**Kick-off: antistatic hook-and-loop strap for JEDEC tray stacks**

Chip stores and assembly lines keep JEDEC trays in stacks, with an empty tray as the cover. A loose stack spills parts, and ordinary straps hold charge next to the chips. We will make a reusable antistatic hook-and-loop strap. Customers put two across the width of each stack.

**Fit**
- Thin JEDEC trays: 322.6 x 135.9 mm, 7.62 mm high, stacking at 6.35 mm.
- One strap serves every stack from one loaded tray and its cover up to ten loaded trays and a cover, with no loose end left flapping.
- Each strap covers no more than 40 mm of the tray's length.
- Stacks go into dry bags, so nothing hard stands more than 10 mm off the stack.
- Mass: 12 g at most.

**Use**
- One operator closes it without tools, pulling the stack tight with one hand while the other steadies it.
- A normal closing pull is 30 N, and the stack may then stand for a year. A strong operator pulls 90 N. Nothing may break or stay bent, and the closure must not slip at that load.
- It opens by lifting with a fingertip, at under 10 N.

**Static and surroundings**
- Every surface lies between 50 ohms and 1 megohm a square: no insulators, and nothing that discharges a chip abruptly.
- Used at 15 to 30 °C in room air and carried at -15 to 50 °C. Wiped with a damp cloth.

**Business**
- 50,000 straps a year.
- This is a cheap consumable, replaced whole when worn, so cost matters a great deal.
- We are a converter of narrow tapes with a small plastics shop. We have no looms or coating line, and assembly is by hand at the bench.

**Design reasoning**

## What the stacks and the hand ask for

Two trays stand 7.62 + 6.35 = 14.0 mm high, so the girth across the width is 2 x (135.9 + 14.0) = 300 mm. Eleven trays stand 71.1 mm high, with a girth of 414 mm. The strap must take up 114 mm and still hold at both ends of that range.

The strong pull is 90 N. I size for 100 N on the tail, to allow for a jerk. The sustained case is the 30 N pull, left closed for a year.

## Pulling tight with one hand

| Choice | Option | Outcome |
|---|---|---|
| Closing | Plain overlap | Needs a hand on each end, so nobody steadies the stack |
| | Cam buckle | Adds a lever and a pivot to mould and assemble, for a grip that the hooks already give |
| | **Tail turned back through a ring** | One hand pulls against the ring, and the hooks hold the result |
| Tape | One tape, hooks on one side and loops on the other | After a 180° turn a face meets itself, hook on hook, and does not grip |
| | **Loop band with a hook tail, both working faces outward** | Hooks meet pile after the turn; the band's smooth back lies on the trays |
| Width | 38 mm | With the same side clearance and cheeks, the ring is 49.5 mm wide, over the 40 mm limit |
| | **25 mm** | Ring 36.5 mm wide |
| Ring | Steel | Conducts too well; in this shape it weighs about 19 g, and the strap about 25 g |
| | Conductive polypropylene | Yields at less than the corner stress worked out below |
| | **Carbon-filled polycarbonate** | Yields at over 1.6 times that stress, and is sold in the resistance range |

## Keeping the stiff joint off the bar

The joint between band and tail is a 20 mm lap, 3 mm thick and stiff. It can go round the ring's free bar while the strap is slack, but it must be past the bar when the strap comes tight.

I measure along the tape from the axis of the fold at the ring. On eleven trays the tape leaves the free bar at 414 + 4.7 (corners, at mid-tape) - 10.5 (spanned by the ring) + 7.9 (half a turn round the bar) = 416 mm. The lap runs from 428 to 448 mm, so 12 mm is in hand. The bar's flat face takes 5 mm of that, and cutting scatter about 3 mm. A lap starting at 410 mm would lie on the bar.

On two trays the tape leaves the bar at 302 mm. The tail ends at 428 + 155 = 583 mm, so 281 mm of tape lies back round the stack. Its tip just reaches the end of the fold, 23 mm from the axis. A longer tail would lie on the smooth back of the fold, where hooks find nothing. That sets the tail at 155 mm.

The band is cut at 480 mm, including its fold. Laid flat with the ring, the strap is about 599 mm long.

## A window for three layers and some air

The window is 26.5 x 7 mm. Its width gives 25 mm tape 0.75 mm a side, and still takes webbing that runs 26 mm wide.

Its 7 mm length must pass the lap while the fold already sits on the fixed bar. The fold takes 1.5 mm of tape and 0.3 mm of play, and the lap takes 3 mm, so 2.2 mm is left.

The fold's weld starts 13 mm from its axis. That is nearly 8 mm clear of the ring's end, which leaves room for a welding horn.

## What the ring carries

With friction of about 0.25 at the bar, a 100 N pull leaves 100 / 2.19 = 46 N in the leg behind it. The ring takes 146 N, and I rate it at 150 N.

The tape spreads this over 25 mm of a bar that is 31.5 mm long between cheek centres. With free ends the mid-span moment would be about 713 N·mm. The cheeks take back about 300, which leaves some 410. Each bar is 7 x 3.5 mm with 1.5 mm edge radii, a section modulus of about 23 mm³, so the stress is 18 MPa. The material yields at 60 MPa or more.

A 30 N pull puts 44 N on the ring. At 50 N the bars carry about 6 MPa, under the 14 MPa or so that polycarbonate bears for good.

The window's corners set the widths. With 5 mm bars and 3.5 mm cheeks they would carry perhaps 20 MPa at 50 N, 6 MPa too much: a cheek's bending and tension make 100 / 13 + 25 / 22 = 8.8 MPa, and the corner raises that 2.3 times. In cheeks 5 mm wide, between 7 mm bars, the sum is 100 / 27 + 25 / 33 = 4.5 MPa. The same corner radius is sharper for a wider cheek, so I allow 2.7 times, which makes 12 MPa. At 150 N that is 36 MPa.

The cheeks are 7 mm high at the crown and 3.5 mm at the ends. They stiffen the frame and guide the tape's edges.

## Joints without thread

Sewing would bring in thread that also has to conduct, and more bench time. Both tapes are nylon, so I weld them ultrasonically, 10 mm long and full width. At the lap, 100 N over 10 x 25 mm is 0.4 MPa.

The fold's legs leave the bar at 14° each, so a full pull also peels its weld with about 75 x sin 14° = 18 N.

## Pieces, and how 50,000 a year are made

| Piece | Material | Process | What it asks of the shape |
|---|---|---|---|
| Loop band, 480 x 25 x 1.5 mm | Woven nylon loop tape, carbon-coated | Cut from the reel by a hot rule, which seals the ends | Stock width, square ends, no holes |
| Hook tail, 155 x 25 x 1.5 mm | Woven nylon hook tape, carbon-coated | Hot rule; one stroke cuts this tail's square end and the next one's round tip | Stock width; 12.5 mm tip radius, which also leads into the ring |
| Ring, 36.5 x 21 x 7 mm | PC ESD | Injection moulding, two-plate tool, four impressions | Parted in its middle plane, 2° draft, no undercuts |

Four impressions need 12,500 shots a year. The gate goes in a cheek's crown, so the flows meet in the other cheek and the knit line stays off both bars.

Bought in are the two coated tapes on reels and the conductive granulate. We neither weave nor coat.

## Closing the fold round the ring first

1. Check both reels for width and resistance, then cut the blanks.
2. Mould the ring and trim its gate.
3. Pass the band's end through the ring, fold it round one bar and weld it to itself. The closed ring is then captive but can swing.
4. Lay the tail's back on the pile at the band's other end and weld the lap.
5. Measure resistance across the lap, and pull samples.
6. Thread the tail through the window, turn it back and press the last 15 mm on the pile. The strap is bagged like this, in a loose loop.

## Check against the brief

| Target | Verdict |
|---|---|
| Two to eleven trays | Met: girths of 300 to 414 mm, lap 12 mm past the turn round the bar on eleven trays, less 5 for the flat face and 3 for scatter, so 4 mm clear at worst |
| No loose end | To be tested on two trays: the tip just reaches the fold, and cutting scatter can put about 3 mm of it on the smooth back; if that lifts, the tail must be cut 3 mm shorter |
| 40 mm of tray length | Met: 36.5 mm |
| Hard parts within 10 mm | Met with the ring laid flat on a face of the stack: it stands about 7 mm high |
| 12 g | Met by estimate: 0.635 m of tape at 10 g/m plus a 2.8 g ring is about 9 g; rated at 10 g |
| One hand, no tools | To be tested: the layout needs one hand and no tools, but it rests on how freely the tape slides round the bar |
| 90 N, nothing bent | To be tested: bars at 18 MPa even at 150 N, but the window's corners may peak near 36 MPa, and the fold's weld takes 18 N of peel |
| 90 N, no slip | To be tested: 130 x 25 mm of hooks at about 12 N/cm² hold some 390 N when new, less when worn |
| A year closed | To be tested under lasting load before release: at 50 N the bars carry 6 MPa and the corners about 12 MPa, under the long-term figure of 14 MPa, but the corner figure is an estimate |
| Opens under 10 N | To be tested: about 1.7 N/cm x 2.5 cm = 4.3 N |
| 50 ohms to 1 megohm a square | To be tested on each lot: tapes and ring are specified at 100 to 100,000 ohms |
| Temperature | Not shown yet: the rating of -20 to 60 °C spans the range, but the ring's 14 MPa is a room-temperature figure, so the lasting-load test must take in 50 °C |
| Damp cloth | To be tested: water harms neither plastic, but wiping may wear the tapes' carbon coat; solvents must be kept off the polycarbonate |
| 50,000 a year, our shop | Suits the shop in kind: reel stock, one four-impression mould, two welds by hand. Capacity is open: the hours for 12,500 shots and 100,000 welds a year have to be worked out |
| Low cost | Not costed, so open: tapes, granulate, the mould's share and bench time must be added up before release |

Two more trade-offs are mine. The bars are flat for strength, so the fixed bar spreads the fold as the ring swings. The fold is 7.1 mm across where the cheeks beside it fall from 6.1 to 4.6 mm high, so its outer faces stand 0.5 to 1.3 mm proud of their guides.

design.py (build123d, millimetres) builds the pieces and their assembly, and ends with product, the parts list, where each made piece names the folder of its shop programs. Its other words: bodies: what moves as one, the first standing still; joins: how the copies of a body hold; joints: a tree, each at 0 in the pose drawn; holds_by: the pair that keeps a setting, or hand, or load; stops: copies that meet at the end of a range; order: each copy with the way it comes from, and how far; show: about six seconds of the product at work; slack: loose by nature, but captive; bends: pressed aside as the other moves; in_place: wound, tied or threaded where it sits; limbs: a latch, tab or flap that bends as part of its piece; yearly: how many are made in a year; spec: the ratings, loads, sizes and flows of such a product.

FILE: design.py
"""ESD hook-and-loop cinch strap for stacks of JEDEC trays, closed and standing on its edge."""
from itertools import pairwise
from math import acos, degrees

from build123d import *


TAPE_W = 25
TAPE_T = 1.5  # the weave with its pile or hooks as one even layer
LAP = 20  # of the tail on the band's pile
FOLD_WELD = 10
FOLD_NECK = 13  # from the fold's axis to the weld
NECK_R = 8
SEAM = 0.04
EYE_PLAY = 0.3  # round the bar in the fold

# Ring
WINDOW_W = TAPE_W + 1.5  # takes standard 25 mm webbing, 26 wide at most
RING_L = 21
CHEEK_W = 5  # with the bars' width, keeps the window's corners under 14 MPa for good
CHEEK_T = 7
CHEEK_END_T = 3.5
CORNER_R = 2.5
EDGE_R = 0.4
BAR_W = 7
BAR_T = 3.5
BAR_R = 1.5
ROOT_R = 1.2  # corners of the window
DRAFT = 2
RING_W = WINDOW_W + 2 * CHEEK_W
WINDOW_L = RING_L - 2 * BAR_W  # passes the lap beside the fold
PIVOT = (WINDOW_L + BAR_T) / 2  # from the ring's middle to the axis that a tape turns about
EYE_R = (BAR_T + TAPE_T) / 2 + EYE_PLAY  # the limp fold hugs its bar; its pile is not crushed

# Lie of the strap, from the axis of the fold.
# A turn is (x, y, radius) of a tape's middle line; left turns are positive, and ends have no radius.
FIRST_TURN_Y, FIRST_TURN_R = 37, 15  # in line with the fold
BAND_TURNS = [
    (18, 77.5, 20), (35.5, 107, -9.5), (22.5, 130, 15), (14.5, 123, 25),
    (1, 161, -15), (-29, 145.5, 17), (-48, 136.5, -3.5), (-53, 112, 17.5), (-61, 84.5, -11),
    (-51.5, 59.5, 11), (-38, 44, 15.5), (-38, 17.5, -10), (-16, 7, 0),
]
TAIL_TURNS = [(-2, -12.25, -6), (-20, -6, 8), (-28, 3, -3.5), (-51, 7.5, 17.5)]
LAP_EXIT_R = 12  # where the tail leaves the lap
LANDING_R = 30  # where it comes back to the pile
GRIP = 15  # length of hooks that lies on the pile
LEAN = 2.05
HEADING = 4  # of the ring and its fold
LIE = Location((0, 0, RING_W / 2), (-LEAN, 0, HEADING))

# Movement
SWING = 150  # of the ring in the fold, each way, nearly back on to the band
SWING_IN, SWING_OUT = -10, 3  # what it can do without drawing the tail along
PEEL = 90  # clear of the pile; turned much further about one line, the end would cut into its own tail
PEEL_ROOT = Vector(-35, 14.5, 0)  # where the tail bends as its tip is lifted
PEEL_REACH = 50

# Ratings
CELSIUS = [-20, 60]
OHMS = [100, 100000]  # a square, on both tapes and the ring
RING_PULL = 150  # newtons on the ring from a full pull of 100 on the tail; 50 once the strap is closed


def runs(turns):
    """The straights (start, end) of a tape that is laid round turns."""
    straights = []
    for (x0, y0, r0), (x1, y1, r1) in pairwise(turns):
        a, b = Vector(x0, y0), Vector(x1, y1)
        slant = degrees(acos((r0 - r1) / (b - a).length))
        right = (b - a).normalized().rotate(Axis.Z, -slant)
        straights.append((a + right * r0, b + right * r1))
    return straights


def on_pile(run, back, radius=0):
    """Where the tail lies on a straight of the band, back from its end, or the centre of its turn there."""
    way = (run[1] - run[0]).normalized()
    point = run[1] - way * back + way.rotate(Axis.Z, -90) * (TAPE_T - radius)
    return point.X, point.Y


def band_course():
    """From the fold round the ring's fixed bar to the lap, with the pile on the right."""
    layer = (TAPE_T + SEAM) / 2
    outer_edge = (0, BAR_W - BAR_T, -EYE_R)
    return [
        (layer, FOLD_NECK + FOLD_WELD, 0),
        (layer + NECK_R, FOLD_NECK, NECK_R),
        outer_edge, (0, 0, -EYE_R), outer_edge,
        (-layer - NECK_R, FOLD_NECK, NECK_R),
        (-layer + FIRST_TURN_R, FIRST_TURN_Y, -FIRST_TURN_R),
        *BAND_TURNS,
    ]


def tail_course():
    """From the lap through the ring and back to the pile, with the hooks on the right."""
    *_, closure, _, lap = runs(band_course())
    return [
        (*on_pile(lap, LAP), 0),
        (*on_pile(lap, 0, LAP_EXIT_R), LAP_EXIT_R),
        *TAIL_TURNS,
        (*on_pile(closure, 0, LANDING_R), -LANDING_R),
        (*on_pile(closure, GRIP), 0),
    ]


def tape(course):
    """Tape on its edge along a course, with its middle at z = 0."""
    first, *others = runs(course)
    with BuildPart() as strip:
        with BuildSketch():
            with BuildLine():
                run = Line(*first)
                for start, end in others:
                    TangentArc(run @ 1, start, tangent=run % 1)
                    run = Line(start, end)
            trace(line_width=TAPE_T)
        extrude(amount=TAPE_W / 2, both=True)
    return strip.part


def make_loop_band():
    """Its back goes round JEDEC trays, 135.9 wide at 6.35 pitch: a girth of 300 to 414 for 2 to 11.

    The stiff lap begins 428 from the fold's axis, so it is 12 past the turn round the free bar when the tallest
    stack comes tight.
    """
    return tape(band_course())


def make_hook_tail():
    strip = tape(tail_course())
    start, tip = runs(tail_course())[-1]
    way = (tip - start).normalized()
    with BuildPart() as tail:
        add(strip)
        # Round tip, which leads into the ring
        with BuildSketch(Plane(tip - way * TAPE_W / 2, x_dir=way, z_dir=way.rotate(Axis.Z, -90))):
            Rectangle(TAPE_W, 2 * TAPE_W, align=(Align.MIN, Align.CENTER))
            Circle(TAPE_W / 2, mode=Mode.SUBTRACT)
        extrude(amount=TAPE_T, both=True, mode=Mode.SUBTRACT)
    return tail.part


def make_ring():
    """Bars along y, parted at z = 0."""
    with BuildPart() as bars:
        # Two like bars round the window, rounded where the tape runs
        with BuildSketch():
            Rectangle(RING_L, 2 * RING_W)
        extrude(amount=BAR_T / 2, taper=DRAFT)
        with BuildSketch():
            RectangleRounded(WINDOW_L, WINDOW_W, ROOT_R)
        extrude(amount=BAR_T / 2, mode=Mode.SUBTRACT)
        draft(bars.faces(Select.LAST).filter_by(Axis.Z, reverse=True), Plane.XY, DRAFT)
        top = bars.faces().sort_by(Axis.Z)[-1]
        fillet(top.inner_wires()[0].edges() + top.outer_wire().edges().filter_by(Axis.Y), BAR_R)
        Box(2 * RING_L, RING_W - 2 * CORNER_R, 2 * BAR_T, mode=Mode.INTERSECT)
        mirror(about=Plane.XY)
    with BuildPart() as ring:
        # A cheek, which guides the tape's edge
        with BuildSketch() as cheek:
            with Locations((0, (WINDOW_W + CHEEK_W) / 2)):
                Rectangle(RING_L, CHEEK_W)
            fillet(cheek.vertices().group_by(Axis.Y)[-1], CORNER_R)
        extrude(amount=CHEEK_T, taper=DRAFT)
        mirror(about=Plane.XY)
        # Its barrel shape
        with BuildSketch(Plane.XZ):
            with BuildLine():
                x, z = RING_L / 2, CHEEK_END_T / 2
                for side in (1, -1):
                    ThreePointArc((-x, side * z), (0, side * CHEEK_T / 2), (x, side * z))
                    Line((side * x, -z), (side * x, z))
            make_face()
        extrude(amount=RING_W, both=True, mode=Mode.INTERSECT)
        fillet([edge for edge in ring.edges() if abs(edge.center().Z) > CHEEK_END_T / 3], EDGE_R)
        # The other cheek, and the bars between them
        mirror(about=Plane.XZ)
        add(bars)
    return ring.part


if __name__ == "__main__":
    assembly = Compound(children=[
        LIE * make_loop_band(),  # Loop band-1
        LIE * make_hook_tail(),  # Hook tail-1
        LIE * Location((0, -PIVOT, 0), (-90, 90, 0)) * make_ring(),  # Ring-1
    ])

product = {
    "name": "ESD hook-and-loop JEDEC tray strap",
    "yearly": 50000,
    "pieces": {
        "Loop band": {"folder": "loop_band", "material": "fabric", "finish": "#26252b fabric",
                      "stock": "conductive woven nylon loop tape, carbon-coated"},
        "Hook tail": {"folder": "hook_tail", "material": "fabric", "finish": "#302f35 fabric",
                      "stock": "conductive woven nylon hook tape, carbon-coated"},
        "Ring": {"folder": "ring", "material": "PC ESD", "finish": "#333238 plastic",
                 "stock": "conductive polycarbonate, carbon-filled"},
    },
    "bodies": {"strap": ["Loop band-1", "Hook tail-1"], "ring": ["Ring-1"]},
    "joins": [["Hook tail-1", "Loop band-1", "weld"]],
    "joints": [{"name": "swing", "type": "hinge", "on": "strap", "moves": "ring", "at": LIE.position,
                "axis": LIE.z_axis.direction, "range": [-SWING, SWING], "slack": True}],
    # As the ring swings, it draws the limp tail along and its flat bar spreads the fold
    "bends": [["Hook tail-1", "Ring-1"], ["Loop band-1", "Ring-1"]],
    # The tail peels row by row and pulls right out of the ring; its end turns about one line
    "limbs": [{"name": "peel", "of": "Hook tail-1", "at": PEEL_ROOT, "axis": [0, 0, 1], "range": [0, PEEL],
               "holds_by": ["Hook tail-1", "Loop band-1"],  # the hooks catch in the pile
               "box": [PEEL_ROOT - (PEEL_REACH, PEEL_REACH, TAPE_W), PEEL_ROOT + (0, PEEL_REACH, TAPE_W)]}],
    "stops": [{"joint": "peel", "at": 0, "between": ["Hook tail-1", "Loop band-1"]}],
    "order": [
        {"put": ["Ring-1"]},
        {"put": ["Loop band-1"], "in_place": "threaded"},  # goes in flat, then is folded and welded
        {"put": ["Hook tail-1"], "in_place": "threaded"},  # is welded on flat before it is threaded
    ],
    "show": [
        {"move": {"peel": PEEL}, "seconds": 2},
        {"move": {"swing": SWING_OUT}, "seconds": 0.5},
        {"move": {"swing": SWING_IN}, "seconds": 1},
        {"move": {"swing": 0}, "seconds": 0.5},
        {"move": {"peel": 0}, "seconds": 2},
    ],
    "spec": {
        "mates": [["Loop band-1", "girth of a tray stack"], ["Ring-1", "webbing 25"]],
        "range_c": CELSIUS,
        "celsius": CELSIUS,
        "grams": 10,
        "girth_mm": [300, 414],
        "ohms_per_square": OHMS,
        # The tape spreads this load along the free bar; it stands at the bar's middle
        "loads": [{"on": "Ring-1", "newtons": RING_PULL, "way": -LIE.y_axis.direction,
                   "at": (LIE * Pos(0, -2 * PIVOT)).position}],
    },
}
